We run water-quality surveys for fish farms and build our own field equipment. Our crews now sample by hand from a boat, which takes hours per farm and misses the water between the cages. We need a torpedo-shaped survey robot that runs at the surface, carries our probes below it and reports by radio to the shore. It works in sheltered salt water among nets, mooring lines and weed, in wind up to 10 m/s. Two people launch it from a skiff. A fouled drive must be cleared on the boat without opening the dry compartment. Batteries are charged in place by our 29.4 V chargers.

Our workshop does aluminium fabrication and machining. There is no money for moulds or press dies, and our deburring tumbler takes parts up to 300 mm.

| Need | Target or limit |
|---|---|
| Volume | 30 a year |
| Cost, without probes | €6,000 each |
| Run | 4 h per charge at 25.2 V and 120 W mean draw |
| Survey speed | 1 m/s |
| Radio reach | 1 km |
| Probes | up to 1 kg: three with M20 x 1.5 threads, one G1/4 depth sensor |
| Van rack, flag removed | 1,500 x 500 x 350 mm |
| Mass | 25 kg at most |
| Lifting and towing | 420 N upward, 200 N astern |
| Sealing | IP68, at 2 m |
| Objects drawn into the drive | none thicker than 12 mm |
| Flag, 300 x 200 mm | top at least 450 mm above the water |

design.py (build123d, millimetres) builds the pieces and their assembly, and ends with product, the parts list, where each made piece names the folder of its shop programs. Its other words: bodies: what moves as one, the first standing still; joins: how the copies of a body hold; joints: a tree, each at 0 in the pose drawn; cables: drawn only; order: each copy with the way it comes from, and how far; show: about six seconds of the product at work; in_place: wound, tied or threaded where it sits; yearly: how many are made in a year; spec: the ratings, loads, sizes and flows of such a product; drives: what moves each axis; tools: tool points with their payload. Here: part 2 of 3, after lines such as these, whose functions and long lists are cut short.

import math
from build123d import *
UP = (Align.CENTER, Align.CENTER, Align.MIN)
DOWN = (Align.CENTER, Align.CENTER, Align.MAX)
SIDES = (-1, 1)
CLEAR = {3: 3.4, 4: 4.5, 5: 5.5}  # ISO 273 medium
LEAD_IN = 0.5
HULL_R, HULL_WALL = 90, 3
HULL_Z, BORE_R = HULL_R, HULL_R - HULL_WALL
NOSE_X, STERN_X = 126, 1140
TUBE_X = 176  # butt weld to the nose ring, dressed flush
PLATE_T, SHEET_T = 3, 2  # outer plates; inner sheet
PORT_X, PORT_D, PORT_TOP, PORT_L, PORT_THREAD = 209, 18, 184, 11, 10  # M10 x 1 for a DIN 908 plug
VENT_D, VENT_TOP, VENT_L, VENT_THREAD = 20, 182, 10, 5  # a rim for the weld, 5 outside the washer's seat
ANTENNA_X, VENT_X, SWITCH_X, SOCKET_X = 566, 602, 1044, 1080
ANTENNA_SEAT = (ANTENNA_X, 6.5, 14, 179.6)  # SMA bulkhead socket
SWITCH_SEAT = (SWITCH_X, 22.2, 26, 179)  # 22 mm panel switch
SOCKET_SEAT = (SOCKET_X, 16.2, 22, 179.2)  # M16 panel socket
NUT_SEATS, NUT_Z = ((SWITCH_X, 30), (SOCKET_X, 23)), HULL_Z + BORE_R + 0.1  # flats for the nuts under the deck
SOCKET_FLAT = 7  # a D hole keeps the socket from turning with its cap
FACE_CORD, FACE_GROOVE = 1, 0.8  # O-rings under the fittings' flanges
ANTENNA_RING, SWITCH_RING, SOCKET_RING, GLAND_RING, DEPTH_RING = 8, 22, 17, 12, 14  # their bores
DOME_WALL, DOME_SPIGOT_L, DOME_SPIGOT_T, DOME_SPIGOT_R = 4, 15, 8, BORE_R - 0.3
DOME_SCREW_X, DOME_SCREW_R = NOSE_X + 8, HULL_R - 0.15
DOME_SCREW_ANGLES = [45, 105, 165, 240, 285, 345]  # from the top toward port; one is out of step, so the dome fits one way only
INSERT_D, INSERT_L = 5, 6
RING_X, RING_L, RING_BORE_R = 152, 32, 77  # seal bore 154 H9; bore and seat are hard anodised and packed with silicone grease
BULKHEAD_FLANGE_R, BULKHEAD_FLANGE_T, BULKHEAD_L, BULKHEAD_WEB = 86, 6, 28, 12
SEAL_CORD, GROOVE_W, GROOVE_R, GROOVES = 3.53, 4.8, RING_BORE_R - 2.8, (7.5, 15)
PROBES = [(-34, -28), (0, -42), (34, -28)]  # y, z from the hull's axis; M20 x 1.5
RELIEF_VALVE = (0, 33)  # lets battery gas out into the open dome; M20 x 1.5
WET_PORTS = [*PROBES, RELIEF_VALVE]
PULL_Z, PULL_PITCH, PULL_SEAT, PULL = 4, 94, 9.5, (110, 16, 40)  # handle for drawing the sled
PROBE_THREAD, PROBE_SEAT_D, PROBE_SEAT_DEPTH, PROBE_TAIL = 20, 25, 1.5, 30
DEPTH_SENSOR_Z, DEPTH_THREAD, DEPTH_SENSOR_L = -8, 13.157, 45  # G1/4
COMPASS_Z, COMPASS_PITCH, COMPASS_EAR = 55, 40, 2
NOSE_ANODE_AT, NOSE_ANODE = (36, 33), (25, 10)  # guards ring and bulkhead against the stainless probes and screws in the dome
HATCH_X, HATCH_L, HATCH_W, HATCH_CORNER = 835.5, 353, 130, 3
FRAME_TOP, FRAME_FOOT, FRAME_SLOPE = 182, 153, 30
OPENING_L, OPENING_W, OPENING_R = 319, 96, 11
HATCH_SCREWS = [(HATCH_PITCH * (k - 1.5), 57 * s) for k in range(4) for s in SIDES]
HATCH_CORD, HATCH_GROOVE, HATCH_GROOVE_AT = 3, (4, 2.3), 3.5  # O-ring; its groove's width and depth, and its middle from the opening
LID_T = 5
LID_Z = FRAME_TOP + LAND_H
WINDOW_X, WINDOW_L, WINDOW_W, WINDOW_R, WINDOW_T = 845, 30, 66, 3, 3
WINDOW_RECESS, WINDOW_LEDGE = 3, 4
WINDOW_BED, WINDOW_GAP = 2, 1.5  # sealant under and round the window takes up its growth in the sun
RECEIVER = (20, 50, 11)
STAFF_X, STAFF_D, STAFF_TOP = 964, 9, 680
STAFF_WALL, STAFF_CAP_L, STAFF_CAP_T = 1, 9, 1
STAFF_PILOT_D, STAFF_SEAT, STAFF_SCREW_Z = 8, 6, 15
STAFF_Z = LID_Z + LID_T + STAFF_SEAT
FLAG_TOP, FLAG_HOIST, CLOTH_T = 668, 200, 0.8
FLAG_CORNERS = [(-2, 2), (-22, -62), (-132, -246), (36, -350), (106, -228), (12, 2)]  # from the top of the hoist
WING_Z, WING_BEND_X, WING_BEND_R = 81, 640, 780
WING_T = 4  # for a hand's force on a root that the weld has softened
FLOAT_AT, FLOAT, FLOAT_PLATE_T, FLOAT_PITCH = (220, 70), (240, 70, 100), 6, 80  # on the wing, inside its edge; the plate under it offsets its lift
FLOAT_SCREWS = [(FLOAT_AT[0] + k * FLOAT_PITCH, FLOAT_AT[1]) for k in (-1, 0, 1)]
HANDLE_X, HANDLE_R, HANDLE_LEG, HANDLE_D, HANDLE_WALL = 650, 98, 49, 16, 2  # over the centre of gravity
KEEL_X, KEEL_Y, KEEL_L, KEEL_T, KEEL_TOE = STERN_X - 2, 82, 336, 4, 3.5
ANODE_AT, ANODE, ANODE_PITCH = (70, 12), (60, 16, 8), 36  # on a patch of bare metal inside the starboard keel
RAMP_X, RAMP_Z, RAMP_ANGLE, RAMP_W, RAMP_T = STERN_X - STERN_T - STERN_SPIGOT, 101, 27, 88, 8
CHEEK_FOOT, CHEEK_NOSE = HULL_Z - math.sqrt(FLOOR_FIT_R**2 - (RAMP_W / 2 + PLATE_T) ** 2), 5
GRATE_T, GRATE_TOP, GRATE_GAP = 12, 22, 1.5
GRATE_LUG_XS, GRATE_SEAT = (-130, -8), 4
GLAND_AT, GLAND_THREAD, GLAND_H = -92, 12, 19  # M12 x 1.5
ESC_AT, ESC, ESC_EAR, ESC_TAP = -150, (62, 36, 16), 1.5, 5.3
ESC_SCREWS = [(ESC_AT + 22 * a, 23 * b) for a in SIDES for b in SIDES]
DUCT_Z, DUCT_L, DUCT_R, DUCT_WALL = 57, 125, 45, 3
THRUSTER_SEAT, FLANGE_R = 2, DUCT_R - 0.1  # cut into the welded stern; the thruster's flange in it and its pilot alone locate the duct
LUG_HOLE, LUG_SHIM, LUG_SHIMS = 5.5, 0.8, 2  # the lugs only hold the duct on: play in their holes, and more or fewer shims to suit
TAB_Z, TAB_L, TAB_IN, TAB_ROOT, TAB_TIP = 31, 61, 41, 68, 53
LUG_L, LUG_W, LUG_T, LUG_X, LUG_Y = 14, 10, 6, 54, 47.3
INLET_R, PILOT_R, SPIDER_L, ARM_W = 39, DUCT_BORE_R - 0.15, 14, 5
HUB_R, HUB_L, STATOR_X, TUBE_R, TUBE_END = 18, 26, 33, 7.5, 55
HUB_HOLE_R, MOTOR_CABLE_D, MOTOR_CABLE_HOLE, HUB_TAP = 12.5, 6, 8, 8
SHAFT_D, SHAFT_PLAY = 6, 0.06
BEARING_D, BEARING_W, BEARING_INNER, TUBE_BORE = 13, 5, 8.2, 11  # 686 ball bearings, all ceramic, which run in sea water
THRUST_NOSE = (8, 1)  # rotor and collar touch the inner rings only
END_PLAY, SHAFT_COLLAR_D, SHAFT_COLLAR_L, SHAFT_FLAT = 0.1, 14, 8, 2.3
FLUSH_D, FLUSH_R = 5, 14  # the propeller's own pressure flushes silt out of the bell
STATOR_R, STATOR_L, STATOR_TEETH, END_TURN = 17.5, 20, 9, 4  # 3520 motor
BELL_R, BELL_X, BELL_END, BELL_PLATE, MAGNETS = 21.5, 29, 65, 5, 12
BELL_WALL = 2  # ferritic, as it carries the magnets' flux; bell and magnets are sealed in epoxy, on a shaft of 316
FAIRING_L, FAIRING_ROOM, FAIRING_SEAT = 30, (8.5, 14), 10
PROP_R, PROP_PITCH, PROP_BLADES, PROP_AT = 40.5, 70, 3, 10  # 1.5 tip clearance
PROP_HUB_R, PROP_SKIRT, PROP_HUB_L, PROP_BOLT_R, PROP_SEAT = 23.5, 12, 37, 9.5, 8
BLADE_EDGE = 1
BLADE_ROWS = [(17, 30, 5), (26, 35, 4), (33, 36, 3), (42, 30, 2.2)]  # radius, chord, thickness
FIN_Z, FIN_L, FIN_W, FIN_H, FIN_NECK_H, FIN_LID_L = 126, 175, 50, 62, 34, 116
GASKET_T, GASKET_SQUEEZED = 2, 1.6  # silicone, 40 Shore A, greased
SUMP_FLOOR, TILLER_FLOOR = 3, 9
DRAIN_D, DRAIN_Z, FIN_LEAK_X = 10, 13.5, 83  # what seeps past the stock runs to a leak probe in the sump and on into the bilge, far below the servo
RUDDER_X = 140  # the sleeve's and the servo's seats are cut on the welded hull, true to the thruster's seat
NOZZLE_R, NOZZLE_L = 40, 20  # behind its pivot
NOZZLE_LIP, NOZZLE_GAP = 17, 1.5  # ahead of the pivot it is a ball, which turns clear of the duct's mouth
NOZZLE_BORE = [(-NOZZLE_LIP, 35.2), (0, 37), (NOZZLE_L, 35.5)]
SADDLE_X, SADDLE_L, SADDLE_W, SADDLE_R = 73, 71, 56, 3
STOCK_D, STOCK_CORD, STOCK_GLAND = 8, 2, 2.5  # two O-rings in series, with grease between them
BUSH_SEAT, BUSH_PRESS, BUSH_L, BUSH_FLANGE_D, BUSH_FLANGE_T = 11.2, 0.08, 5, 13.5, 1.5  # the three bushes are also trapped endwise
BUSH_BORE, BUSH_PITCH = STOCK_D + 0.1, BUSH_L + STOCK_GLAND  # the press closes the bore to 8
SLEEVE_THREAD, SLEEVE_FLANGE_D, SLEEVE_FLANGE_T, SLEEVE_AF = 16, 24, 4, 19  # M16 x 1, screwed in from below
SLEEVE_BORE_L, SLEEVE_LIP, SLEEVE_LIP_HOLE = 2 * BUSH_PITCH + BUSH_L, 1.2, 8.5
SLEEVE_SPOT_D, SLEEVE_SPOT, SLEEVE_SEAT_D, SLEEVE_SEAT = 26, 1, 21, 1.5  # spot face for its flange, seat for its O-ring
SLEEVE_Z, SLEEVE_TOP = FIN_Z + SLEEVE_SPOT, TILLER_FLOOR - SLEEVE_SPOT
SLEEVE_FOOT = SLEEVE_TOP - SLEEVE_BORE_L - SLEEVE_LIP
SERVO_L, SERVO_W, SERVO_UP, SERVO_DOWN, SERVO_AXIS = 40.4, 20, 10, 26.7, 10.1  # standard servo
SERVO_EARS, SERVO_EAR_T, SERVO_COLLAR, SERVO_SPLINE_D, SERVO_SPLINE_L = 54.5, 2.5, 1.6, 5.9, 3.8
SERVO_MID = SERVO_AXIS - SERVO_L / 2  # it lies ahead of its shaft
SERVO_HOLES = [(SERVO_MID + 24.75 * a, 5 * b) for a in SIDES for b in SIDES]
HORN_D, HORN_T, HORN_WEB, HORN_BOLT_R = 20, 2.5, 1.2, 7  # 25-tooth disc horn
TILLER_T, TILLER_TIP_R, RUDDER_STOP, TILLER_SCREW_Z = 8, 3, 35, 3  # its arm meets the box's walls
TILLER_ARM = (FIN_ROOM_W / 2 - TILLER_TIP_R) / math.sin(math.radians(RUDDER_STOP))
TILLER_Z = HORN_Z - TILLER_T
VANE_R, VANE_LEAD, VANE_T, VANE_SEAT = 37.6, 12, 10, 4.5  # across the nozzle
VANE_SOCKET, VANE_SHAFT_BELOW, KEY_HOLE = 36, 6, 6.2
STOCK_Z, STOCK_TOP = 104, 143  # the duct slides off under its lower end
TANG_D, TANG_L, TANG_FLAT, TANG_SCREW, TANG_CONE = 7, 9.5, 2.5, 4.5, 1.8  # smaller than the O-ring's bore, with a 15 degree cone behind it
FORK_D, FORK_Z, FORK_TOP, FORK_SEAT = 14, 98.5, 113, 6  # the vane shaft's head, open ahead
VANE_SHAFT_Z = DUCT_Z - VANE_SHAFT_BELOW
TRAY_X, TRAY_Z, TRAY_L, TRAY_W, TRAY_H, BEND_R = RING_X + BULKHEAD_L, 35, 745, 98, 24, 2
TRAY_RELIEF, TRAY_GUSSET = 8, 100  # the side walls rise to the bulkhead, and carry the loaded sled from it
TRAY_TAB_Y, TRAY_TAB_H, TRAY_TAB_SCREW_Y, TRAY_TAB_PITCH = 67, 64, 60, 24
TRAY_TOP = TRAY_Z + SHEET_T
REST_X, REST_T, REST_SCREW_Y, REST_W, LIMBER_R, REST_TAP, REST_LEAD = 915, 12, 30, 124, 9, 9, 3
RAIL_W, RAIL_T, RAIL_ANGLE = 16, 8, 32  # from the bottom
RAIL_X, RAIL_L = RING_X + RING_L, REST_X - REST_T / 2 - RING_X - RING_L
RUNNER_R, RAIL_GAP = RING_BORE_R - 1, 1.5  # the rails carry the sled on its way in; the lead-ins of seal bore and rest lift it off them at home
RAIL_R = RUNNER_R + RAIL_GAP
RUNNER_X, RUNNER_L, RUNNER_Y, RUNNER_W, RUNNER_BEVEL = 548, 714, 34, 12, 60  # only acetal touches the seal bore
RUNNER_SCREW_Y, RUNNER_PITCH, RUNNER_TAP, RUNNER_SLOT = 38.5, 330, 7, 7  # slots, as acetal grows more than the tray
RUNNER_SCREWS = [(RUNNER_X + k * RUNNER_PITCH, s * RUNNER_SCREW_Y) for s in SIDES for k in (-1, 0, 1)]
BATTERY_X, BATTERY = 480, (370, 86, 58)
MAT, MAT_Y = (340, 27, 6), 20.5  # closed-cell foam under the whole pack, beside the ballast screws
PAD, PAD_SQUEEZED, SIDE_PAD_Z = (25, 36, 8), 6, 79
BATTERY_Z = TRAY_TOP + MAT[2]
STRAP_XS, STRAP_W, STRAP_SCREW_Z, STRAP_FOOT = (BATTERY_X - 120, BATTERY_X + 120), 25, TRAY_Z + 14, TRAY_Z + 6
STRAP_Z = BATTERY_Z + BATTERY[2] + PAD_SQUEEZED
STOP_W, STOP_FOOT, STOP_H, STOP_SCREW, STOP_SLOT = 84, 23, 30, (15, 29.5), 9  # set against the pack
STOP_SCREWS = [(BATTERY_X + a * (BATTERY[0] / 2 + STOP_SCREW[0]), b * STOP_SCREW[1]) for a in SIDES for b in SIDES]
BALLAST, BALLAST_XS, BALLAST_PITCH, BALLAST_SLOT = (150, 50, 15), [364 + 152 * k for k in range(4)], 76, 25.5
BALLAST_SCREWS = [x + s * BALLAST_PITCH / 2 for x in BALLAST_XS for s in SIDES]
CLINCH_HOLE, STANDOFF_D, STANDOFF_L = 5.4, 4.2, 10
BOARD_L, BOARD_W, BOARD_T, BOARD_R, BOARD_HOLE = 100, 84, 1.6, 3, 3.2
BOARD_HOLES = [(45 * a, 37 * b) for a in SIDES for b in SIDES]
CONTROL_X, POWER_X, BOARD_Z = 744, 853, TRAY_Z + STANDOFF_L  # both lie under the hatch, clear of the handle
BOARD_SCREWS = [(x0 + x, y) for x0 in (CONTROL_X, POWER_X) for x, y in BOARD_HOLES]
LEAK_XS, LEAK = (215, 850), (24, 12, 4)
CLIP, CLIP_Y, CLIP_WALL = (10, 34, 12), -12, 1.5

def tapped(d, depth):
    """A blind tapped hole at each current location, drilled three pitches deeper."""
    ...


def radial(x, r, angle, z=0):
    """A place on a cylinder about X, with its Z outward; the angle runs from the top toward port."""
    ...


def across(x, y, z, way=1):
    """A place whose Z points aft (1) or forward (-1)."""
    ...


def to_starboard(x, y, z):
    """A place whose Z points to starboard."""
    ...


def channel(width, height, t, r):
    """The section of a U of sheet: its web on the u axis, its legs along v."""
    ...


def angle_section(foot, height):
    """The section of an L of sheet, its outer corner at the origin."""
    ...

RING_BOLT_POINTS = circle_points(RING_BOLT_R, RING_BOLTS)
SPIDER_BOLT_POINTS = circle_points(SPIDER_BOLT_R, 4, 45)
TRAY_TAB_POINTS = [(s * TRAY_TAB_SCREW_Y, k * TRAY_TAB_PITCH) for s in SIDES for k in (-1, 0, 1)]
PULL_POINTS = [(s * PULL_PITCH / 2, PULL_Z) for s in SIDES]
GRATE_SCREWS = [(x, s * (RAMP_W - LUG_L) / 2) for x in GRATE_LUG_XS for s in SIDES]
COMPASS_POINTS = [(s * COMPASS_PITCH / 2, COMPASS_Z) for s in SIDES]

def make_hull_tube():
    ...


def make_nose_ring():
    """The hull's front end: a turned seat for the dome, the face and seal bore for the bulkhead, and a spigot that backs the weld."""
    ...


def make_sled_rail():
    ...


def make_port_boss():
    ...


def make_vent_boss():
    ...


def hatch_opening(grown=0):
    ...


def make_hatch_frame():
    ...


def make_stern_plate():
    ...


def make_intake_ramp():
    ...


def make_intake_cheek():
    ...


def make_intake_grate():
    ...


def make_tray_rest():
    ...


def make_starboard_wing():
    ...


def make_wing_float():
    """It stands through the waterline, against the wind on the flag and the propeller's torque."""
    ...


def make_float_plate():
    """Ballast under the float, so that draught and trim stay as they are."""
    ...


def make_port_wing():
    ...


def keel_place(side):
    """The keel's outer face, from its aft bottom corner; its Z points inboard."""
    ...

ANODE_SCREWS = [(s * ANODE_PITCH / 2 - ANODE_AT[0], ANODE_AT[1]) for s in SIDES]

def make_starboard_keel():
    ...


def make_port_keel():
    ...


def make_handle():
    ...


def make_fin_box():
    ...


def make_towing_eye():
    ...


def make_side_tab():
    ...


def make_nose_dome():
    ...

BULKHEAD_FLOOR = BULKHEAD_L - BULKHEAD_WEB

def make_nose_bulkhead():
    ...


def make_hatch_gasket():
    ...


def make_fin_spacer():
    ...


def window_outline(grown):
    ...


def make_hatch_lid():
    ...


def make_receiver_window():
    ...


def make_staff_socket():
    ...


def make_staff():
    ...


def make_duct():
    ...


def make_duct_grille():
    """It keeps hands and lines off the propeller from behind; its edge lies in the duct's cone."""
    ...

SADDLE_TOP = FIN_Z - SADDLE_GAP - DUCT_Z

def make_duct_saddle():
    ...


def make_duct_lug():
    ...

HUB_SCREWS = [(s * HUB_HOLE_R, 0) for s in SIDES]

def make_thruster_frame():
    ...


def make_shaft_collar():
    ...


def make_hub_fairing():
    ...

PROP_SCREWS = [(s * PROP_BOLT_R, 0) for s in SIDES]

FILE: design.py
def make_propeller():
    with BuildPart() as blade:
        for r, chord, t in BLADE_ROWS:
            angle = math.atan(PROP_PITCH / (2 * math.pi * r))
            with BuildSketch(Plane((PROP_AT, 0, r), x_dir=(math.sin(angle), math.cos(angle), 0), z_dir=(0, 0, 1))):
                with BuildLine():  # a lens, alike ahead and astern
                    back = ThreePointArc((chord / 2, BLADE_EDGE / 2), (0, t / 2), (-chord / 2, BLADE_EDGE / 2))
                    face = ThreePointArc((-chord / 2, -BLADE_EDGE / 2), (0, -t / 2), (chord / 2, -BLADE_EDGE / 2))
                    Line(back @ 1, face @ 0)
                    Line(face @ 1, back @ 0)
                make_face()
        loft()
        with Locations(Rot(90, 0, 0) * across(0, 0, 0)):  # tips trimmed to the duct
            Cylinder(PROP_R, 4 * PROP_HUB_L, mode=Mode.INTERSECT)
    with BuildPart() as propeller:
        with BuildSketch():
            with BuildLine():
                hub = Polyline((PROP_HUB_L, 3), (PROP_HUB_L, 0), (-PROP_SKIRT, 0), (-PROP_SKIRT, PROP_HUB_R), (PROP_AT + 2, PROP_HUB_R))
                TangentArc(hub @ 1, hub @ 0, tangent=(1, 0))
            make_face()
        revolve(axis=Axis.X)
        with Locations(*[Rot(360 * k / PROP_BLADES + 30, 0, 0) for k in range(PROP_BLADES)]):
            add(blade.part)
        with Locations(across(0, 0, 0, -1)):  # the skirt fits over the rotor's bell
            Cylinder(BELL_R + 0.2, PROP_SKIRT, align=UP, mode=Mode.SUBTRACT)
        with Locations(*[across(PROP_SEAT, y, z) for y, z in PROP_SCREWS]):
            Hole(CLEAR[3] / 2, PROP_SEAT)
            Cylinder(3.2, PROP_HUB_L, align=UP, mode=Mode.SUBTRACT)
        with Locations(*[across(0, 0, s * FLUSH_R, -1) for s in SIDES]):
            Hole(FLUSH_D / 2, PROP_HUB_L)
    return propeller.part


# ---- Steering

def make_plain_bush():
    with BuildPart() as bush:
        Cylinder((BUSH_SEAT + BUSH_PRESS) / 2, BUSH_L, align=DOWN)
        chamfer(bush.edges().group_by(Axis.Z)[0], 0.3)
        Hole(BUSH_BORE / 2)
    return bush.part


def make_bush():
    with BuildPart() as bush:
        add(make_plain_bush())
        Cylinder(BUSH_FLANGE_D / 2, BUSH_FLANGE_T, align=UP)
        Hole(BUSH_BORE / 2)
    return bush.part


def make_rudder_sleeve():
    with BuildPart() as sleeve:
        with BuildSketch():
            RegularPolygon(SLEEVE_AF / 2, 6, major_radius=False)
        extrude(amount=SLEEVE_FOOT)
        Cylinder(SLEEVE_FLANGE_D / 2, SLEEVE_FLANGE_T, align=DOWN)
        Cylinder(SLEEVE_THREAD / 2, SLEEVE_TOP, align=UP)
        chamfer(sleeve.edges().group_by(Axis.Z)[-1], LEAD_IN)
        Hole(SLEEVE_LIP_HOLE / 2)
        with Locations((0, 0, SLEEVE_TOP)):
            CounterSinkHole(BUSH_SEAT / 2, BUSH_SEAT / 2 + LEAD_IN, SLEEVE_BORE_L, 90)
    return sleeve.part


STOCK_L, STOCK_SHOULDER = STOCK_TOP - STOCK_Z, TILLER_Z - STOCK_Z
STOCK_R, SHAFT_R = (STOCK_D - SHAFT_PLAY) / 2, (SHAFT_D - SHAFT_PLAY) / 2
STOCK_TANG = [(0, TANG_D / 2 - LEAD_IN), (LEAD_IN, TANG_D / 2), (TANG_L, TANG_D / 2), (TANG_L + TANG_CONE, STOCK_R)]
STOCK_HEAD = [(STOCK_L, SHAFT_R - 0.3), (STOCK_L - 0.3, SHAFT_R), (STOCK_SHOULDER, SHAFT_R), (STOCK_SHOULDER, STOCK_R)]


def make_rudder_stock():
    """Only the cone and the plain ground land touch the O-ring on the way in."""
    with BuildPart() as stock:
        with BuildSketch(Plane.XZ):
            Polygon((0, STOCK_L), (0, 0), *[(r, z) for z, r in STOCK_TANG + STOCK_HEAD[::-1]], align=None)
        revolve(axis=Axis.Z)
        with Locations((SHAFT_FLAT, 0, STOCK_SHOULDER)):  # flat for the tiller's screw
            Box(SHAFT_D, SHAFT_D, STOCK_L, align=(Align.MIN, Align.CENTER, Align.MIN), mode=Mode.SUBTRACT)
        with Locations((TANG_FLAT, 0, 0)):  # flat for the vane shaft's fork
            Box(TANG_D, TANG_D, TANG_L, align=(Align.MIN, Align.CENTER, Align.MIN), mode=Mode.SUBTRACT)
        with Locations(across(0, 0, TANG_SCREW)):
            Hole(3 / 2)
    return stock.part


FORK_FOOT, VANE_SHAFT_L, FORK_W = FORK_Z - VANE_SHAFT_Z, FORK_TOP - VANE_SHAFT_Z, TANG_D + 0.1
VANE_SHAFT_PROFILE = [(0, SHAFT_R - 0.3), (0.3, SHAFT_R), (FORK_FOOT, SHAFT_R), (FORK_FOOT, FORK_D / 2), (VANE_SHAFT_L, FORK_D / 2)]


def make_vane_shaft():
    """It stays in the nozzle; its fork slides onto the stock's tang from aft, and one screw draws the two flats together."""
    with BuildPart() as shaft:
        with BuildSketch(Plane.XZ):
            Polygon((0, VANE_SHAFT_L), (0, 0), *[(r, z) for z, r in VANE_SHAFT_PROFILE], align=None)
        revolve(axis=Axis.Z)
        with BuildSketch(Plane.YZ.offset(TANG_FLAT)):
            with Locations((0, VANE_SHAFT_L)):
                SlotCenterToCenter(2 * (FORK_TOP - STOCK_Z), FORK_W, rotation=90)
        extrude(amount=-FORK_D, mode=Mode.SUBTRACT)
        with Locations((FORK_SEAT, 0, FORK_FOOT)):  # seat for the screw's head
            Box(FORK_D, FORK_D, VANE_SHAFT_L, align=(Align.MIN, Align.CENTER, Align.MIN), mode=Mode.SUBTRACT)
        with Locations(across(0, 0, STOCK_Z + TANG_SCREW - VANE_SHAFT_Z)):
            Hole(CLEAR[3] / 2)
        with Locations((0, SHAFT_FLAT, 0)):  # flat for the vane
            Box(SHAFT_D, SHAFT_D, VANE_SOCKET + 1, align=(Align.CENTER, Align.MIN, Align.MIN), mode=Mode.SUBTRACT)
        with Locations(to_starboard(0, 0, DUCT_Z - VANE_SHAFT_Z)):
            Hole(3 / 2)
    return shaft.part


HORN_SCREWS = [(0, s * HORN_BOLT_R) for s in SIDES]


def make_tiller():
    with BuildPart() as tiller:
        with BuildSketch() as plan:
            Circle(HORN_D / 2)
            SlotCenterPoint((TILLER_ARM / 2, 0), (TILLER_ARM, 0), 2 * TILLER_TIP_R)
            fillet(plan.vertices().sort_by_distance((HORN_D / 2, 0, 0))[:2], 4.5)
        extrude(amount=TILLER_T)
        Hole(SHAFT_D / 2)
        with Locations(*HORN_SCREWS):
            Hole(3 / 2)
        with Locations(across(-HORN_D / 2, 0, TILLER_SCREW_Z, -1)):
            Hole(3 / 2, HORN_D / 2)
    return tiller.part


def make_steering_nozzle():
    """The duct's end swivels, and turns the whole jet. The vane across it takes the shaft, and guides the middle of the jet."""
    with BuildPart() as vane:
        with BuildSketch():
            with BuildLine():
                nose = EllipticalCenterArc((0, 0), VANE_LEAD, VANE_T / 2, start_angle=90, arc_size=180)
                edge = Line((NOZZLE_L, -0.6), (NOZZLE_L, 0.6))
                TangentArc(nose @ 1, edge @ 0, tangent=(1, 0))
                TangentArc(nose @ 0, edge @ 1, tangent=(1, 0))
            make_face()
        extrude(amount=NOZZLE_R, both=True)
        with Locations(across(0, 0, 0)):  # its ends lie in the nozzle's wall
            Cylinder(VANE_R, 4 * NOZZLE_L, mode=Mode.INTERSECT)
    with BuildPart() as nozzle:
        with BuildSketch():
            with BuildLine():
                ball = CenterArc((0, 0), NOZZLE_R, 90, math.degrees(math.asin(NOZZLE_LIP / NOZZLE_R)))
                bore = ThreePointArc(*NOZZLE_BORE)
                Line(ball @ 1, bore @ 0)
                Polyline(bore @ 1, (NOZZLE_L, NOZZLE_R - 1), (NOZZLE_L - 1, NOZZLE_R), ball @ 0)
            make_face()
        revolve(axis=Axis.X)
        add(vane.part)
        with Locations((0, 0, -VANE_SHAFT_BELOW - 1)):
            Cylinder(SHAFT_D / 2 + 0.2, 2 * NOZZLE_R, align=UP, mode=Mode.SUBTRACT)
            with Locations((0, SHAFT_FLAT, 0)):  # the socket's flat; the screw draws it onto the shaft's, so there is no backlash
                Box(SHAFT_D, VANE_SEAT - SHAFT_FLAT, VANE_SOCKET + 1, align=(Align.CENTER, Align.MIN, Align.MIN))
        with Locations(to_starboard(0, VANE_SEAT, 0)):  # the screw and its key come in through the starboard wall
            Hole(CLEAR[3] / 2, VANE_T)
            Cylinder(KEY_HOLE / 2, NOZZLE_R, align=UP, mode=Mode.SUBTRACT)
    return nozzle.part


# ---- Sled

TAB_FOOT, TAB_TOP = HULL_Z - TRAY_Z - TRAY_TAB_H / 2, HULL_Z - TRAY_Z + TRAY_TAB_H / 2
TRAY_WALL_TOP = [(TRAY_L, TRAY_H), (TRAY_GUSSET, TRAY_H), (TRAY_RELIEF, TAB_TOP)]


def make_tray():
    inside = TRAY_W / 2 - SHEET_T
    with BuildPart() as tray:
        extrude(Plane.YZ.offset(TRAY_RELIEF) * channel(TRAY_W, TAB_TOP, SHEET_T, BEND_R), amount=TRAY_L - TRAY_RELIEF, dir=(1, 0, 0))
        with BuildSketch(Plane.XZ):
            Polygon(*TRAY_WALL_TOP[::-1], (TRAY_L, TAB_TOP), align=None)
        extrude(amount=TRAY_W, both=True, mode=Mode.SUBTRACT)
        with BuildSketch(Plane.XY.offset(TAB_FOOT)):  # tabs, bent outward
            with Locations((0, inside)):
                add(angle_section(TRAY_RELIEF, TRAY_TAB_Y - inside))
            mirror(about=Plane.XZ)
        extrude(amount=TRAY_TAB_H, dir=(0, 0, 1))
        with Locations(*[across(0, y, z + HULL_Z - TRAY_Z, -1) for y, z in TRAY_TAB_POINTS]):
            Hole(CLEAR[4] / 2, SHEET_T)
        with Locations(*[Location((x - TRAY_X, 0, STRAP_SCREW_Z - TRAY_Z), (90, 0, 0)) for x in STRAP_XS]):
            Hole(CLINCH_HOLE / 2)
        with BuildSketch(Plane((-TRAY_X, 0, 0))):
            with Locations(*STOP_SCREWS):
                Circle(CLINCH_HOLE / 2)
            with Locations(*BOARD_SCREWS):
                Circle(STANDOFF_D / 2)
            with Locations(*[(x, 0) for x in BALLAST_SCREWS]):
                SlotOverall(BALLAST_SLOT, CLEAR[5])
            with Locations(*RUNNER_SCREWS):
                SlotOverall(RUNNER_SLOT, CLEAR[3])
            with Locations(*[(REST_X, s * REST_SCREW_Y) for s in SIDES]):
                SlotOverall(CLEAR[4] + 3, CLEAR[4])
        extrude(amount=SHEET_T, mode=Mode.SUBTRACT)
    return tray.part


def sole_height(y):
    """Height of a runner's sole at y, from the tray's underside."""
    angle = math.radians(RAIL_ANGLE)
    return HULL_Z - TRAY_Z - RUNNER_R / math.cos(angle) + y * math.tan(angle)


RUNNER_SECTION = [(RUNNER_Y, 0), (RUNNER_Y, sole_height(RUNNER_Y)), (RUNNER_Y + RUNNER_W, sole_height(RUNNER_Y + RUNNER_W)), (RUNNER_Y + RUNNER_W, 0)]


def make_sled_runner():
    run = RUNNER_L / 2 / math.tan(math.radians(RUNNER_BEVEL))
    with BuildPart() as runner:
        with BuildSketch(Plane.YZ):
            Polygon(*RUNNER_SECTION, align=None)
        extrude(amount=RUNNER_L / 2, both=True)
        with BuildSketch(Plane.XZ):  # both ends are ramps
            Polygon((RUNNER_L / 2, 0), (-RUNNER_L / 2, 0), (0, -run), align=None)
        extrude(amount=TRAY_W, both=True, mode=Mode.INTERSECT)
        with Locations((0, RUNNER_SCREW_Y)):
            with GridLocations(RUNNER_PITCH, 0, 3, 1):
                tapped(3, RUNNER_TAP)
    return runner.part


def make_battery_strap():
    with BuildPart() as strap:
        extrude(Plane.YZ * Rot(0, 0, 180) * channel(TRAY_W + 2 * SHEET_T, STRAP_Z + SHEET_T - STRAP_FOOT, SHEET_T, BEND_R), amount=STRAP_W / 2, both=True)
        with Locations(Location((0, 0, STRAP_SCREW_Z - STRAP_Z - SHEET_T), (90, 0, 0))):
            Hole(CLEAR[4] / 2)
    return strap.part


def make_battery_stop():
    with BuildPart() as stop:
        extrude(Plane.XZ * angle_section(STOP_FOOT, STOP_H), amount=STOP_W / 2, both=True)
        with BuildSketch():
            with Locations(*[(STOP_SCREW[0], s * STOP_SCREW[1]) for s in SIDES]):
                SlotOverall(STOP_SLOT, CLEAR[4])
        extrude(amount=SHEET_T, mode=Mode.SUBTRACT)
    return stop.part


def foam(length, width, t):
    with BuildPart() as pad:
        with BuildSketch():
            RectangleRounded(length, width, 2)
        extrude(amount=t)
    return pad.part


def make_battery_pad():
    return foam(*PAD)


def make_battery_mat():
    return foam(*MAT)


def make_ballast_bar():
    with BuildPart() as bar:
        Box(*BALLAST, align=DOWN)
        with GridLocations(BALLAST_PITCH, 0, 2, 1):
            Hole(5 / 2)
    return bar.part


def make_board():
    with BuildPart() as board:
        with BuildSketch():
            RectangleRounded(BOARD_L, BOARD_W, BOARD_R)
        extrude(amount=BOARD_T)
        with Locations(*BOARD_HOLES):
            Hole(BOARD_HOLE / 2)
    return board.part


def make_control_board():
    return make_board()


def make_power_board():
    return make_board()


# ---- Bought units, to their catalogue sizes

def hexagon(af, z0, z1):
    extrude(Pos(0, 0, z0) * hex_face(af), amount=z1 - z0)


def hex_face(af):
    with BuildSketch() as face:
        RegularPolygon(af / 2, 6, major_radius=False)
    return face.sketch


def rod(d, z0, z1, mode=Mode.ADD):
    with Locations((0, 0, z0)):
        Cylinder(d / 2, z1 - z0, align=UP, mode=mode)


def sealed_neck(d, length, ring):
    """A fitting's threaded neck, and the groove for an O-ring of that bore under its flange."""
    rod(ring + 2.5 * FACE_CORD, 0, FACE_GROOVE, Mode.SUBTRACT)
    rod(ring, 0, FACE_GROOVE)
    rod(d, -length, 0)


def make_motor_stator():
    with BuildPart() as stator:
        with BuildSketch():
            Circle(STATOR_R)
            with PolarLocations(STATOR_R, STATOR_TEETH, 180 / STATOR_TEETH):
                Rectangle(3, 2, mode=Mode.SUBTRACT)
        extrude(amount=STATOR_L)
        with Locations((0, 0, STATOR_L / 2)):  # potted coils
            with PolarLocations(12, STATOR_TEETH):
                Box(7, 5.5, STATOR_L + 2 * END_TURN)
        Hole(TUBE_R + 0.03)
    return stator.part


def make_bearing_inner_ring():
    return make_ring(BEARING_INNER, SHAFT_D, 0, BEARING_W)


def make_bearing_outer_ring():
    with BuildPart() as ring:
        rod(BEARING_D, 0, BEARING_W)
        chamfer(ring.edges().filter_by(GeomType.CIRCLE), 0.3)
        Hole(BEARING_INNER / 2 + 0.23)
    return ring.part


SHAFT_COLLAR_X = -END_PLAY - THRUST_NOSE[1] - SHAFT_COLLAR_L / 2
SHAFT_X = SHAFT_COLLAR_X - SHAFT_COLLAR_L / 2 - 1


def make_motor_rotor():
    with BuildPart() as rotor:
        rod(2 * BELL_R, BELL_X, BELL_END)
        rod(2 * (BELL_R - BELL_WALL), BELL_X, BELL_END - BELL_PLATE, Mode.SUBTRACT)
        with Locations((0, 0, STATOR_X)):
            with PolarLocations(STATOR_R + 1.4, MAGNETS):
                Box(1.8, 7, STATOR_L, align=UP)
        rod(BEARING_D, TUBE_END + THRUST_NOSE[1], BELL_END)
        rod(THRUST_NOSE[0], TUBE_END, BELL_END)
        rod(SHAFT_D - 0.01, SHAFT_X, BELL_END)
        with Locations((-SHAFT_FLAT, 0, SHAFT_X)):
            Box(SHAFT_D, SHAFT_D, SHAFT_COLLAR_L, align=(Align.MAX, Align.CENTER, Align.MIN), mode=Mode.SUBTRACT)
        with Locations(*[(0, y, BELL_END) for y, _ in PROP_SCREWS]):
            Hole(3 / 2, BELL_PLATE)
        with Locations(*[(s * FLUSH_R, 0, BELL_END) for s in SIDES]):
            Hole(FLUSH_D / 2, BELL_PLATE)
    return rotor.part


def make_servo_case():
    with BuildPart() as case:
        with Locations((SERVO_MID, 0, -SERVO_UP)):
            Box(SERVO_L, SERVO_W, SERVO_UP + SERVO_DOWN, align=UP)
        fillet(case.edges().filter_by(Axis.Z), 1)
        with BuildSketch():
            with Locations((SERVO_MID, 0)):
                RectangleRounded(SERVO_EARS, SERVO_W, 1.6)
            with Locations(*SERVO_HOLES):
                Circle(2.2, mode=Mode.SUBTRACT)
        extrude(amount=-SERVO_EAR_T)
        rod(13, -SERVO_UP - SERVO_COLLAR, -SERVO_UP)
        with Locations((0, 0, -SERVO_UP - SERVO_COLLAR)):
            Hole(SERVO_SPLINE_D / 2 + 0.05, 6)
    return case.part


def make_servo_output():
    with BuildPart() as output:
        rod(SERVO_SPLINE_D, 0, SERVO_SPLINE_L + 5.9)
        Hole(3 / 2, 6)
    return output.part


def make_servo_horn():
    with BuildPart() as horn:
        rod(HORN_D, 0, HORN_T)
        rod(8, 0, HORN_WEB + SERVO_SPLINE_L - 0.5)
        rod(SERVO_SPLINE_D, HORN_WEB, HORN_WEB + SERVO_SPLINE_L, Mode.SUBTRACT)
        with Locations((0, 0), *HORN_SCREWS):
            Hole(1.6)
    return horn.part


def make_speed_controller():
    with BuildPart() as esc:
        with BuildSketch():
            RectangleRounded(ESC[0] - 8, ESC[1] + 18, 3)
            with Locations(*[(x - ESC_AT, y) for x, y in ESC_SCREWS]):
                Circle(CLEAR[3] / 2, mode=Mode.SUBTRACT)
        extrude(amount=ESC_EAR)
        Box(*ESC, align=UP)
        with Locations((0, 0, ESC[2])):  # cooling fins
            with GridLocations(0, 5, 1, 6):
                Box(ESC[0], 2.5, 3, align=DOWN, mode=Mode.SUBTRACT)
    return esc.part


def make_battery():
    with BuildPart() as pack:
        Box(*BATTERY, align=UP)
        fillet(pack.edges().filter_by(Axis.X), 4)
    return pack.part


def make_probe():
    with BuildPart() as probe:
        hexagon(27, 0, 8)
        rod(24, 8, 80)
        rod(17, 80, 95)  # sensing cap
        rod(PROBE_THREAD, -BULKHEAD_WEB - 2, 0)
        rod(14, -PROBE_TAIL, 0)
    return probe.part


def make_relief_valve():
    with BuildPart() as valve:
        hexagon(27, 0, 6)
        rod(24, 6, 16)
        chamfer(valve.edges().group_by(Axis.Z)[-1], 1)
        rod(PROBE_THREAD, -BULKHEAD_WEB - 2, 0)
        rod(12, -BULKHEAD_WEB - 2, -2, Mode.SUBTRACT)  # inlet, up to the sprung poppet
        with Locations((0, 0, 11)):  # outlets
            with PolarLocations(12, 6):
                Cylinder(2.5, 8, rotation=(0, 90, 0), mode=Mode.SUBTRACT)
    return valve.part


def make_pull_handle():
    length, width, height = PULL
    with BuildPart() as handle:
        with BuildSketch(Plane.YZ):
            RectangleRounded(length, 2 * height, 14)
            RectangleRounded(2 * PULL_PITCH - length, 2 * (height - 10), 8, mode=Mode.SUBTRACT)
            Rectangle(length, height, align=(Align.CENTER, Align.MIN), mode=Mode.INTERSECT)
        extrude(amount=width / 2, both=True)
        with Locations(*[(0, y, PULL_SEAT) for y, _ in PULL_POINTS]):
            Hole(CLEAR[4] / 2)
            Cylinder(4, height, align=UP, mode=Mode.SUBTRACT)
    return handle.part


def make_window_sealant():
    with BuildPart() as bed:
        extrude(window_outline(WINDOW_GAP), amount=WINDOW_RECESS)
        extrude(window_outline(-WINDOW_LEDGE), amount=WINDOW_RECESS, mode=Mode.SUBTRACT)
        extrude(Pos(0, 0, WINDOW_BED) * window_outline(0), amount=WINDOW_T, mode=Mode.SUBTRACT)
    return bed.part


def make_staff_cap():
    with BuildPart() as cap:
        rod(STAFF_D + 2 * STAFF_CAP_T, -STAFF_CAP_L, 0)
        fillet(cap.edges().group_by(Axis.Z)[-1], STAFF_CAP_T)
        rod(STAFF_D - 0.3, -STAFF_CAP_L, -STAFF_CAP_T, Mode.SUBTRACT)  # it stretches over the staff
    return cap.part


def make_depth_sensor():
    with BuildPart() as sensor:
        hexagon(19, 0, 8)
        rod(18, 8, DEPTH_SENSOR_L)
        sealed_neck(DEPTH_THREAD, BULKHEAD_WEB, DEPTH_RING)
        with Locations((0, 0, -BULKHEAD_WEB)):
            Hole(1.5, 8)
    return sensor.part


def make_compass():
    with BuildPart() as compass:
        Box(20, COMPASS_PITCH - 10, 10, align=UP)
        with BuildSketch():
            SlotCenterToCenter(COMPASS_PITCH, 9, rotation=90)
            with GridLocations(0, COMPASS_PITCH, 1, 2):
                Circle(CLEAR[3] / 2, mode=Mode.SUBTRACT)
        extrude(amount=COMPASS_EAR)
    return compass.part


def make_receiver():
    with BuildPart() as receiver:
        Box(*RECEIVER, align=DOWN)
        fillet(receiver.edges().filter_by(Axis.Z), 2)
    return receiver.part


def make_leak_probe():
    with BuildPart() as probe:
        Box(*LEAK, align=UP)
    return probe.part


def make_cable_clip():
    with BuildPart() as clip:
        Box(*CLIP, align=UP)
        with Locations((0, 0, CLIP_WALL)):
            Box(CLIP[0], CLIP[1] - 2 * CLIP_WALL, CLIP[2] - 2 * CLIP_WALL, align=UP, mode=Mode.SUBTRACT)
    return clip.part


def make_cable_gland():
    with BuildPart() as gland:
        hexagon(14, 0, 4.6)
        hexagon(14, 5.6, 12)
        rod(11.6, 0, 12)
        rod(13.4, 12, GLAND_H)
        fillet(gland.edges().group_by(Axis.Z)[-1], 2.5)
        rod(16, 0, 1.5)
        sealed_neck(GLAND_THREAD, 6, GLAND_RING)
        Hole(3.25)
    return gland.part


def make_panel_nut(d, af):
    with BuildPart() as nut:
        hexagon(af, -3, 0)
        Hole(d / 2)
    return nut.part


def make_deck_switch():
    with BuildPart() as switch:
        rod(25, 0, 2.2)
        chamfer(switch.edges().group_by(Axis.Z)[-1], 1.2)
        rod(17, 0, 2.5)
        sealed_neck(22, 16, SWITCH_RING)
        rod(19, -30, 0)
        with Locations((-5.5, 0, -30), (0, 0, -30), (5.5, 0, -30)):
            Box(0.6, 2.8, 7, align=DOWN)
    return switch.part


def make_charging_socket():
    with BuildPart() as socket:
        rod(21, 0, 3)
        rod(14, 3, 12)
        sealed_neck(16, 14, SOCKET_RING)
        with Locations((SOCKET_FLAT, 0, 0)):
            Box(2, 16, 14, align=(Align.MIN, Align.CENTER, Align.MAX), mode=Mode.SUBTRACT)
        rod(12, -20, 0)
        rod(10, 5, 12, Mode.SUBTRACT)
    return socket.part


def make_socket_cap():
    with BuildPart() as cap:
        rod(19, 0, 14)
        fillet(cap.edges().group_by(Axis.Z)[-1], 1.5)
        with PolarLocations(9.9, 12):
            Cylinder(0.9, 11, align=UP, mode=Mode.SUBTRACT)
        rod(14, 0, 10, Mode.SUBTRACT)
    return cap.part


def make_antenna_socket():
    with BuildPart() as socket:
        rod(12, 0, 1.5)
        rod(6.35, 0, 8)
        sealed_neck(6.35, 9, ANTENNA_RING)
        rod(3, -14, 0)
    return socket.part


def make_whip_antenna():
    with BuildPart() as whip:
        Cone(4.75, 4, 109, align=UP)
        fillet(whip.edges().group_by(Axis.Z)[-1], 2)
        Hole(6.35 / 2, 7.5)
    return whip.part


def make_port_plug():
    with BuildPart() as plug:
        rod(14, 0, 3)
        chamfer(plug.edges().group_by(Axis.Z)[-1], LEAD_IN)
        rod(PORT_THREAD, -8, 0)
        extrude(Pos(0, 0, 3) * hex_face(5), amount=-5, mode=Mode.SUBTRACT)
    return plug.part

def make_anode():
    with BuildPart() as anode:
        with BuildSketch():
            SlotOverall(ANODE[0], ANODE[1])
        extrude(amount=ANODE[2])
        with GridLocations(ANODE_PITCH, 0, 2, 1):
            Hole(4 / 2)
    return anode.part


def make_flag():
    with BuildPart() as flag:
        for z, folds in ((4, [(-4, -5), (3, -5.6), (10, -5), (16, -5.4), (22, -4.6)]), (-360, [(-215, -14), (-110, -40), (-35, -18), (55, -38), (165, -10)])):
            with BuildSketch(Plane.XY.offset(z)):
                with BuildLine():
                    front = Spline(*folds)
                    back = Spline(*[(x, y + CLOTH_T) for x, y in folds])
                    Line(front @ 0, back @ 0)
                    Line(front @ 1, back @ 1)
                make_face()
        loft(ruled=True)
        with BuildSketch(Plane.XZ):
            Polygon(*FLAG_CORNERS, align=None)
        extrude(amount=FLAG_HOIST, both=True, mode=Mode.INTERSECT)
        rod(STAFF_D + 2 * CLOTH_T, -FLAG_HOIST, 0)
        rod(STAFF_D, -FLAG_HOIST, 4, Mode.SUBTRACT)
    return flag.part


def make_screw(standard, d, length):
    """Socket screws: ISO 4762 cap, ISO 7380 button, ISO 10642 countersunk and ISO 4026 set screws."""
    with BuildPart() as screw:
        rod(d, -length, 0)
        chamfer(screw.edges().group_by(Axis.Z)[0], 0.12 * d)
        top = {"ISO4762": d, "ISO7380": 0.55 * d}.get(standard, 0)
        if standard == "ISO4762":
            rod({3: 5.5, 4: 7, 5: 8.5}[d], 0, top)
            chamfer(screw.edges().group_by(Axis.Z)[-1], 0.1 * d)
        if standard == "ISO7380":
            with BuildSketch(Plane.XZ):
                with BuildLine():
                    Polyline((0.4 * d, top), (0, top), (0, 0), (0.95 * d, 0), (0.95 * d, 0.08 * d))
                    RadiusArc((0.95 * d, 0.08 * d), (0.4 * d, top), -1.1 * d)
                make_face()
            revolve(axis=Axis.Z)
        if standard == "ISO10642":
            Cone(d / 2, 1.12 * d, 0.62 * d, align=DOWN)
        key = {"ISO4762": 0.8, "ISO4026": 0.5}.get(standard, 0.62) * d
        extrude(Pos(0, 0, top) * hex_face(key), amount=-0.45 * d, mode=Mode.SUBTRACT)
    return screw.part


def make_ring(outer, bore, z0, z1):
    """Washers, sleeves, inserts and clinch standoffs."""
    with BuildPart() as ring:
        rod(outer, z0, z1)
        Hole(bore / 2)
    return ring.part


def make_clinch_nut():
    with BuildPart() as nut:
        rod(7.9, 0, 2)
        rod(CLINCH_HOLE, -0.9, 0)
        Hole(4 / 2)
    return nut.part


def make_o_ring(bore, cord):
    with BuildPart() as ring:
        Torus((bore + cord) / 2, cord / 2)
    return ring.part


def make_hatch_o_ring():
    """A round O-ring, as it lies in its groove."""
    with BuildPart() as ring:
        with BuildSketch(Plane.YZ):
            with Locations((OPENING_W / 2 + HATCH_GROOVE_AT, 0)):
                Circle(HATCH_CORD / 2)
        sweep(path=hatch_opening(HATCH_GROOVE_AT).wire())
    return ring.part


# ---- Places

def nut_height(af):
    """Where a nut's flats meet the hull's bore under the deck."""
    return HULL_Z + math.sqrt(BORE_R**2 - (af / 2) ** 2)


FLIP = Rot(180, 0, 0)
RAMP = Location((RAMP_X, 0, RAMP_Z), (0, -RAMP_ANGLE, 0))
DUCT = Pos(STERN_X, 0, DUCT_Z)
THRUSTER_X = STERN_X - THRUSTER_SEAT
THRUSTER = Pos(THRUSTER_X, 0, DUCT_Z)
FIN = Pos(STERN_X, 0, FIN_Z)
STOCK_X = STERN_X + RUDDER_X
BUSH_TOP = SLEEVE_Z + SLEEVE_TOP
BOARD_TOP = BOARD_Z + BOARD_T
FIN_LID_Z = FIN_Z + FIN_H + GASKET_SQUEEZED
WINDOW_Z = LID_Z + LID_T - WINDOW_RECESS + WINDOW_BED
BEARING_XS = (0, TUBE_END - BEARING_W)
LEAK_Z = HULL_Z - math.sqrt(BORE_R**2 - (LEAK[1] / 2) ** 2)

if __name__ == "__main__":
    cheek, tab, lug, probe = make_intake_cheek(), make_side_tab(), make_duct_lug(), make_probe()
    wing_float, float_plate = make_wing_float(), make_float_plate()
    rail, runner, mat, inner_ring, outer_ring = make_sled_rail(), make_sled_runner(), make_battery_mat(), make_bearing_inner_ring(), make_bearing_outer_ring()
    strap, stop, pad, ballast, leak, clip = make_battery_strap(), make_battery_stop(), make_battery_pad(), make_ballast_bar(), make_leak_probe(), make_cable_clip()
    cap_3x6, cap_3x8, cap_3x12, cap_3x16 = (make_screw("ISO4762", 3, length) for length in (6, 8, 12, 16))
    cap_4x8, cap_4x10, cap_4x16, cap_4x20, cap_4x22 = (make_screw("ISO4762", 4, length) for length in (8, 10, 16, 20, 22))
    button_3x6, button_3x8, button_3x12 = (make_screw("ISO7380", 3, length) for length in (6, 8, 12))
    button_4x6, button_4x10, button_4x12, button_4x16 = (make_screw("ISO7380", 4, length) for length in (6, 10, 12, 16))
    button_5x10 = make_screw("ISO7380", 5, 10)
    sunk_4x10, set_3x4, set_3x6 = make_screw("ISO10642", 4, 10), make_screw("ISO4026", 3, 4), make_screw("ISO4026", 3, 6)
    insert, standoff, clinch = make_ring(INSERT_D, 4, -INSERT_L, 0), make_ring(STANDOFF_D, 3, 0, STANDOFF_L), make_clinch_nut()
    fin_spacer, plain_bush, washer_4 = make_fin_spacer(), make_plain_bush(), make_ring(9, 4.3, 0, LUG_SHIM)
    nose_seal, probe_seal, stock_seal = make_o_ring(148, SEAL_CORD), make_o_ring(PROBE_THREAD, 2), make_o_ring(STOCK_D, STOCK_CORD)
    assembly = Compound(children=[
        Location((TUBE_X, 0, HULL_Z)) * make_hull_tube(),  # Hull tube-1
        Location((RING_X, 0, HULL_Z)) * make_nose_ring(),  # Nose ring-1
        *[radial(RAIL_X, RAIL_R, 180 + s * RAIL_ANGLE, HULL_Z) * rail for s in SIDES],  # Sled rail
        Location((PORT_X, 0, PORT_TOP)) * make_port_boss(),  # Port boss-1
        Location((VENT_X, 0, VENT_TOP)) * make_vent_boss(),  # Vent boss-1
        Location((HATCH_X, 0, FRAME_TOP)) * make_hatch_frame(),  # Hatch frame-1
        Location((STERN_X, 0, HULL_Z)) * make_stern_plate(),  # Stern plate-1
        RAMP * make_intake_ramp(),  # Intake ramp-1
        *[Location((RAMP_X, y, CHEEK_FOOT), (90, 0, 0)) * cheek for y in (-RAMP_W / 2, RAMP_W / 2 + PLATE_T)],  # Intake cheek
        *[Location((RAMP_X + x, y, GRATE_TOP), (0, 0, 90)) * lug for x, y in GRATE_SCREWS],  # Grate lug
        Location((RAMP_X, 0, 0)) * make_intake_grate(),  # Intake grate-1
        *[Location((RAMP_X + x, y, GRATE_TOP - GRATE_SEAT)) * FLIP * cap_4x10 for x, y in GRATE_SCREWS],  # Grate screw
        Plane.YZ.location * Pos(0, TRAY_Z, REST_X) * make_tray_rest(),  # Tray rest-1
        Location((WING_BEND_X, HULL_R, WING_Z)) * make_starboard_wing(),  # Starboard wing-1
        Location((WING_BEND_X, -HULL_R, WING_Z)) * make_port_wing(),  # Port wing-1
        keel_place(1) * make_starboard_keel(),  # Starboard keel-1
        keel_place(-1) * make_port_keel(),  # Port keel-1
        Location((HANDLE_X, 0, WING_Z + WING_T)) * make_handle(),  # Handle-1
        *[Location((WING_BEND_X + FLOAT_AT[0], s * (HULL_R + FLOAT_AT[1]), WING_Z)) * float_plate for s in SIDES],  # Float plate
        *[Location((WING_BEND_X + x, s * (HULL_R + y), WING_Z - FLOAT_PLATE_T)) * FLIP * button_4x10 for s in SIDES for x, y in FLOAT_SCREWS],  # Float screw
        *[Location((WING_BEND_X + FLOAT_AT[0], s * (HULL_R + FLOAT_AT[1]), WING_Z + WING_T)) * wing_float for s in SIDES],  # Wing float
        FIN * make_fin_box(),  # Fin box-1
        FIN * Pos(FIN_L, 0, 0) * make_towing_eye(),  # Towing eye-1
        *[Location((STERN_X, 0, TAB_Z + PLATE_T / 2), (turn, 0, 0)) * tab for turn in (180, 0)],  # Side tab
        Location((0, 0, HULL_Z)) * make_nose_dome(),  # Nose dome-1
        *[radial(DOME_SCREW_X, DOME_SPIGOT_R - 0.1, a, HULL_Z) * insert for a in DOME_SCREW_ANGLES],  # Dome insert
        *[radial(DOME_SCREW_X, DOME_SCREW_R, a, HULL_Z) * sunk_4x10 for a in DOME_SCREW_ANGLES],  # Dome screw
        Location((RING_X, 0, HULL_Z)) * make_nose_bulkhead(),  # Nose bulkhead-1
        *[across(RING_X + x, 0, HULL_Z) * nose_seal for x in GROOVES],  # Nose O-ring
        *[across(RING_X - BULKHEAD_FLANGE_T, y, HULL_Z + z, -1) * cap_4x20 for y, z in RING_BOLT_POINTS],  # Bulkhead screw
        *[across(RING_X + BULKHEAD_FLOOR + PROBE_SEAT_DEPTH / 2, y, HULL_Z + z) * probe_seal for y, z in WET_PORTS],  # Probe O-ring
        across(RING_X + BULKHEAD_FLOOR, PROBES[0][0], HULL_Z + PROBES[0][1], -1) * probe,  # Oxygen probe-1
        across(RING_X + BULKHEAD_FLOOR, PROBES[1][0], HULL_Z + PROBES[1][1], -1) * probe,  # Ammonium probe-1
        across(RING_X + BULKHEAD_FLOOR, PROBES[2][0], HULL_Z + PROBES[2][1], -1) * probe,  # Conductivity probe-1
        across(RING_X + BULKHEAD_FLOOR, RELIEF_VALVE[0], HULL_Z + RELIEF_VALVE[1], -1) * make_relief_valve(),  # Relief valve-1
        across(RING_X + BULKHEAD_FLOOR, 0, HULL_Z + PULL_Z, -1) * make_pull_handle(),  # Pull handle-1
        *[across(RING_X + BULKHEAD_FLOOR - PULL_SEAT, y, HULL_Z + z, -1) * cap_4x16 for y, z in PULL_POINTS],  # Pull screw
        across(RING_X + BULKHEAD_FLOOR, NOSE_ANODE_AT[0], HULL_Z + NOSE_ANODE_AT[1], -1) * make_ring(NOSE_ANODE[0], CLEAR[4], 0, NOSE_ANODE[1]),  # Nose anode-1
        across(RING_X + BULKHEAD_FLOOR - NOSE_ANODE[1], NOSE_ANODE_AT[0], HULL_Z + NOSE_ANODE_AT[1], -1) * cap_4x16,  # Nose anode screw-1
        across(TRAY_X + FACE_GROOVE / 2, 0, HULL_Z + DEPTH_SENSOR_Z) * make_o_ring(DEPTH_RING, FACE_CORD),  # Sensor O-ring-1
        across(TRAY_X, 0, HULL_Z + DEPTH_SENSOR_Z) * make_depth_sensor(),  # Depth sensor-1
        across(TRAY_X, 0, HULL_Z + COMPASS_Z) * make_compass(),  # Compass-1
        *[across(TRAY_X + COMPASS_EAR, y, HULL_Z + z) * cap_3x8 for y, z in COMPASS_POINTS],  # Compass screw
        Location((TRAY_X, 0, TRAY_Z)) * make_tray(),  # Tray-1
        *[across(TRAY_X + SHEET_T, y, HULL_Z + z) * cap_4x8 for y, z in TRAY_TAB_POINTS],  # Tray screw
        *[Location((REST_X, s * REST_SCREW_Y, TRAY_TOP)) * cap_4x8 for s in SIDES],  # Tray screw
        *[Location((x, s * (TRAY_W / 2 - SHEET_T), STRAP_SCREW_Z), (90 * s, 0, 0)) * clinch for x in STRAP_XS for s in SIDES],  # Clinch nut
        *[Location((x, y, TRAY_Z)) * FLIP * clinch for x, y in STOP_SCREWS],  # Clinch nut
        *[Location((x, y, TRAY_Z)) * standoff for x, y in BOARD_SCREWS],  # Standoff
        *[Location((RUNNER_X, 0, TRAY_Z), (0, 0, turn)) * runner for turn in (180, 0)],  # Sled runner
        *[Location((x, y, TRAY_TOP)) * button_3x8 for x, y in RUNNER_SCREWS],  # Runner screw
        *[Location((x, 0, TRAY_Z)) * ballast for x in BALLAST_XS],  # Ballast bar
        *[Location((x, 0, TRAY_TOP)) * button_5x10 for x in BALLAST_SCREWS],  # Ballast screw
        *[Location((BATTERY_X + s * BATTERY[0] / 2, 0, TRAY_TOP), (0, 0, 90 - 90 * s)) * stop for s in SIDES],  # Battery stop
        *[Location((x, y, TRAY_TOP + SHEET_T)) * button_4x6 for x, y in STOP_SCREWS],  # Stop screw
        *[Location((BATTERY_X, s * MAT_Y, TRAY_TOP)) * mat for s in SIDES],  # Battery mat
        *[Location((x, 0, STRAP_Z - PAD[2])) * pad for x in STRAP_XS],  # Battery pad
        *[Location((x, s * TRAY_W / 2, SIDE_PAD_Z), (90 * s, 0, 0)) * pad for s in SIDES for x in STRAP_XS],  # Battery pad
        Location((BATTERY_X, 0, BATTERY_Z)) * make_battery(),  # Battery-1
        *[Location((x, 0, STRAP_Z + SHEET_T)) * strap for x in STRAP_XS],  # Battery strap
        *[Location((x, s * (TRAY_W / 2 + SHEET_T), STRAP_SCREW_Z), (-90 * s, 0, 0)) * button_4x6 for x in STRAP_XS for s in SIDES],  # Strap screw
        *[Location((x, CLIP_Y, STRAP_Z + SHEET_T)) * clip for x in STRAP_XS],  # Cable clip
        Location((CONTROL_X, 0, BOARD_Z)) * make_control_board(),  # Control board-1
        Location((POWER_X, 0, BOARD_Z)) * make_power_board(),  # Power board-1
        *[Location((x, y, BOARD_TOP)) * cap_3x6 for x, y in BOARD_SCREWS],  # Board screw
        *[Location((x, 0, LEAK_Z)) * leak for x in LEAK_XS],  # Leak probe
        FIN * Pos(FIN_LEAK_X, 0, SUMP_FLOOR) * leak,  # Leak probe-3
        RAMP * Pos(GLAND_AT, 0, RAMP_T + FACE_GROOVE / 2) * make_o_ring(GLAND_RING, FACE_CORD),  # Gland O-ring-1
        RAMP * Pos(GLAND_AT, 0, RAMP_T) * make_cable_gland(),  # Cable gland-1
        RAMP * Pos(ESC_AT, 0, RAMP_T) * make_speed_controller(),  # Speed controller-1
        *[RAMP * Pos(x, y, RAMP_T + ESC_EAR) * cap_3x6 for x, y in ESC_SCREWS],  # Controller screw
        Location((PORT_X, 0, PORT_TOP)) * make_ring(14, PORT_THREAD + 0.2, 0, 1),  # Plug washer-1
        Location((PORT_X, 0, PORT_TOP + 1)) * make_port_plug(),  # Port plug-1
        Location((ANTENNA_X, 0, ANTENNA_SEAT[3] + FACE_GROOVE / 2)) * make_o_ring(ANTENNA_RING, FACE_CORD),  # Antenna O-ring-1
        Location((ANTENNA_X, 0, ANTENNA_SEAT[3])) * make_antenna_socket(),  # Antenna socket-1
        Location((ANTENNA_X, 0, nut_height(8))) * make_panel_nut(6.35, 8),  # Antenna nut-1
        Location((ANTENNA_X, 0, ANTENNA_SEAT[3] + 1.5)) * make_whip_antenna(),  # Whip antenna-1
        Location((VENT_X, 0, VENT_TOP)) * make_ring(10, 5.3, 0, 1),  # Vent washer-1
        Location((VENT_X, 0, VENT_TOP + 1)) * button_5x10,  # Vent screw-1
        Location((SWITCH_X, 0, SWITCH_SEAT[3] + FACE_GROOVE / 2)) * make_o_ring(SWITCH_RING, FACE_CORD),  # Switch O-ring-1
        Location((SWITCH_X, 0, SWITCH_SEAT[3])) * make_deck_switch(),  # Deck switch-1
        Location((SWITCH_X, 0, NUT_Z)) * make_panel_nut(22, 25),  # Switch nut-1
        Location((SOCKET_X, 0, SOCKET_SEAT[3] + FACE_GROOVE / 2)) * make_o_ring(SOCKET_RING, FACE_CORD),  # Socket O-ring-1
        Location((SOCKET_X, 0, SOCKET_SEAT[3])) * make_charging_socket(),  # Charging socket-1
        Location((SOCKET_X, 0, NUT_Z)) * make_panel_nut(16, 19),  # Socket nut-1
        Location((SOCKET_X, 0, SOCKET_SEAT[3] + 3)) * make_socket_cap(),  # Socket cap-1
        Location((HATCH_X, 0, FRAME_TOP)) * make_hatch_gasket(),  # Hatch gasket-1
        Location((HATCH_X, 0, LID_Z - HATCH_GROOVE[1] / 2)) * make_hatch_o_ring(),  # Hatch O-ring-1
        Location((HATCH_X, 0, LID_Z)) * make_hatch_lid(),  # Hatch lid-1
        *[Location((HATCH_X + x, y, LID_Z + LID_T)) * button_4x16 for x, y in HATCH_SCREWS],  # Hatch screw
        Location((WINDOW_X, 0, WINDOW_Z - WINDOW_BED)) * make_window_sealant(),  # Window sealant-1
        Location((WINDOW_X, 0, WINDOW_Z)) * make_receiver_window(),  # Receiver window-1
        Location((WINDOW_X, 0, WINDOW_Z)) * make_receiver(),  # Satellite receiver-1
        Location((STAFF_X, 0, LID_Z + LID_T)) * make_staff_socket(),  # Staff socket-1
        Location((STAFF_X, 0, STAFF_Z)) * make_staff(),  # Staff-1
        Location((STAFF_X, STAFF_D / 2 + 4, LID_Z + LID_T + STAFF_SCREW_Z), (-90, 0, 0)) * set_3x4,  # Staff screw-1
        Location((STAFF_X, 0, FLAG_TOP)) * make_flag(),  # Flag-1
        Location((STAFF_X, 0, STAFF_TOP)) * make_staff_cap(),  # Staff cap-1
        keel_place(1) * Pos(-ANODE_AT[0], ANODE_AT[1], KEEL_T) * make_anode(),  # Anode-1
        *[keel_place(1) * Pos(x, y, 0) * FLIP * button_4x10 for x, y in ANODE_SCREWS],  # Anode screw
        THRUSTER * make_thruster_frame(),  # Thruster frame-1
        *[THRUSTER * across(SPIDER_L, y, z) * cap_4x22 for y, z in SPIDER_BOLT_POINTS],  # Frame screw
        *[THRUSTER * across(x, 0, 0) * outer_ring for x in BEARING_XS],  # Bearing outer ring
        *[THRUSTER * across(x, 0, 0) * inner_ring for x in BEARING_XS],  # Bearing inner ring
        THRUSTER * across(0, 0, -HUB_HOLE_R) * make_ring(MOTOR_CABLE_HOLE, MOTOR_CABLE_D, 0, HUB_L + 1),  # Cable bushing-1
        THRUSTER * across(STATOR_X, 0, 0) * make_motor_stator(),  # Motor stator-1
        THRUSTER * across(0, 0, 0) * make_motor_rotor(),  # Motor rotor-1
        THRUSTER * across(SHAFT_COLLAR_X, 0, 0, -1) * make_shaft_collar(),  # Shaft collar-1
        THRUSTER * Pos(SHAFT_COLLAR_X, 0, SHAFT_FLAT + 4) * set_3x4,  # Collar screw-1
        THRUSTER * make_hub_fairing(),  # Hub fairing-1
        *[THRUSTER * across(-FAIRING_SEAT, y, z, -1) * cap_3x16 for y, z in HUB_SCREWS],  # Fairing screw
        THRUSTER * Pos(BELL_END, 0, 0) * make_propeller(),  # Propeller-1
        *[THRUSTER * across(BELL_END + PROP_SEAT, y, z) * cap_3x12 for y, z in PROP_SCREWS],  # Propeller screw
        DUCT * make_duct(),  # Duct-1
        DUCT * make_duct_grille(),  # Duct grille-1
        DUCT * Pos(SADDLE_X, 0, SADDLE_TOP) * make_duct_saddle(),  # Duct saddle-1
        *[Location((STERN_X + LUG_X, s * LUG_Y, TAB_Z + PLATE_T + LUG_SHIMS * LUG_SHIM)) * lug for s in SIDES],  # Duct lug
        *[Location((STERN_X + LUG_X, s * LUG_Y, TAB_Z + PLATE_T + k * LUG_SHIM)) * washer_4 for k in range(LUG_SHIMS) for s in SIDES],  # Lug shim
        *[Location((STERN_X + LUG_X, s * LUG_Y, TAB_Z - LUG_SHIM)) * washer_4 for s in SIDES],  # Lug washer
        *[Location((STERN_X + LUG_X, s * LUG_Y, TAB_Z - LUG_SHIM)) * FLIP * button_4x12 for s in SIDES],  # Lug screw
        Location((STOCK_X, 0, SLEEVE_Z + SLEEVE_SEAT / 2)) * make_o_ring(SLEEVE_THREAD, 2),  # Sleeve O-ring-1
        Location((STOCK_X, 0, SLEEVE_Z)) * make_rudder_sleeve(),  # Rudder sleeve-1
        *[Location((STOCK_X, 0, BUSH_TOP - k * BUSH_PITCH)) * plain_bush for k in (2, 1)],  # Plain bush
        Location((STOCK_X, 0, BUSH_TOP)) * make_bush(),  # Bush-1
        *[Location((STOCK_X, 0, BUSH_TOP - k * BUSH_PITCH + STOCK_GLAND / 2)) * stock_seal for k in (2, 1)],  # Stock O-ring
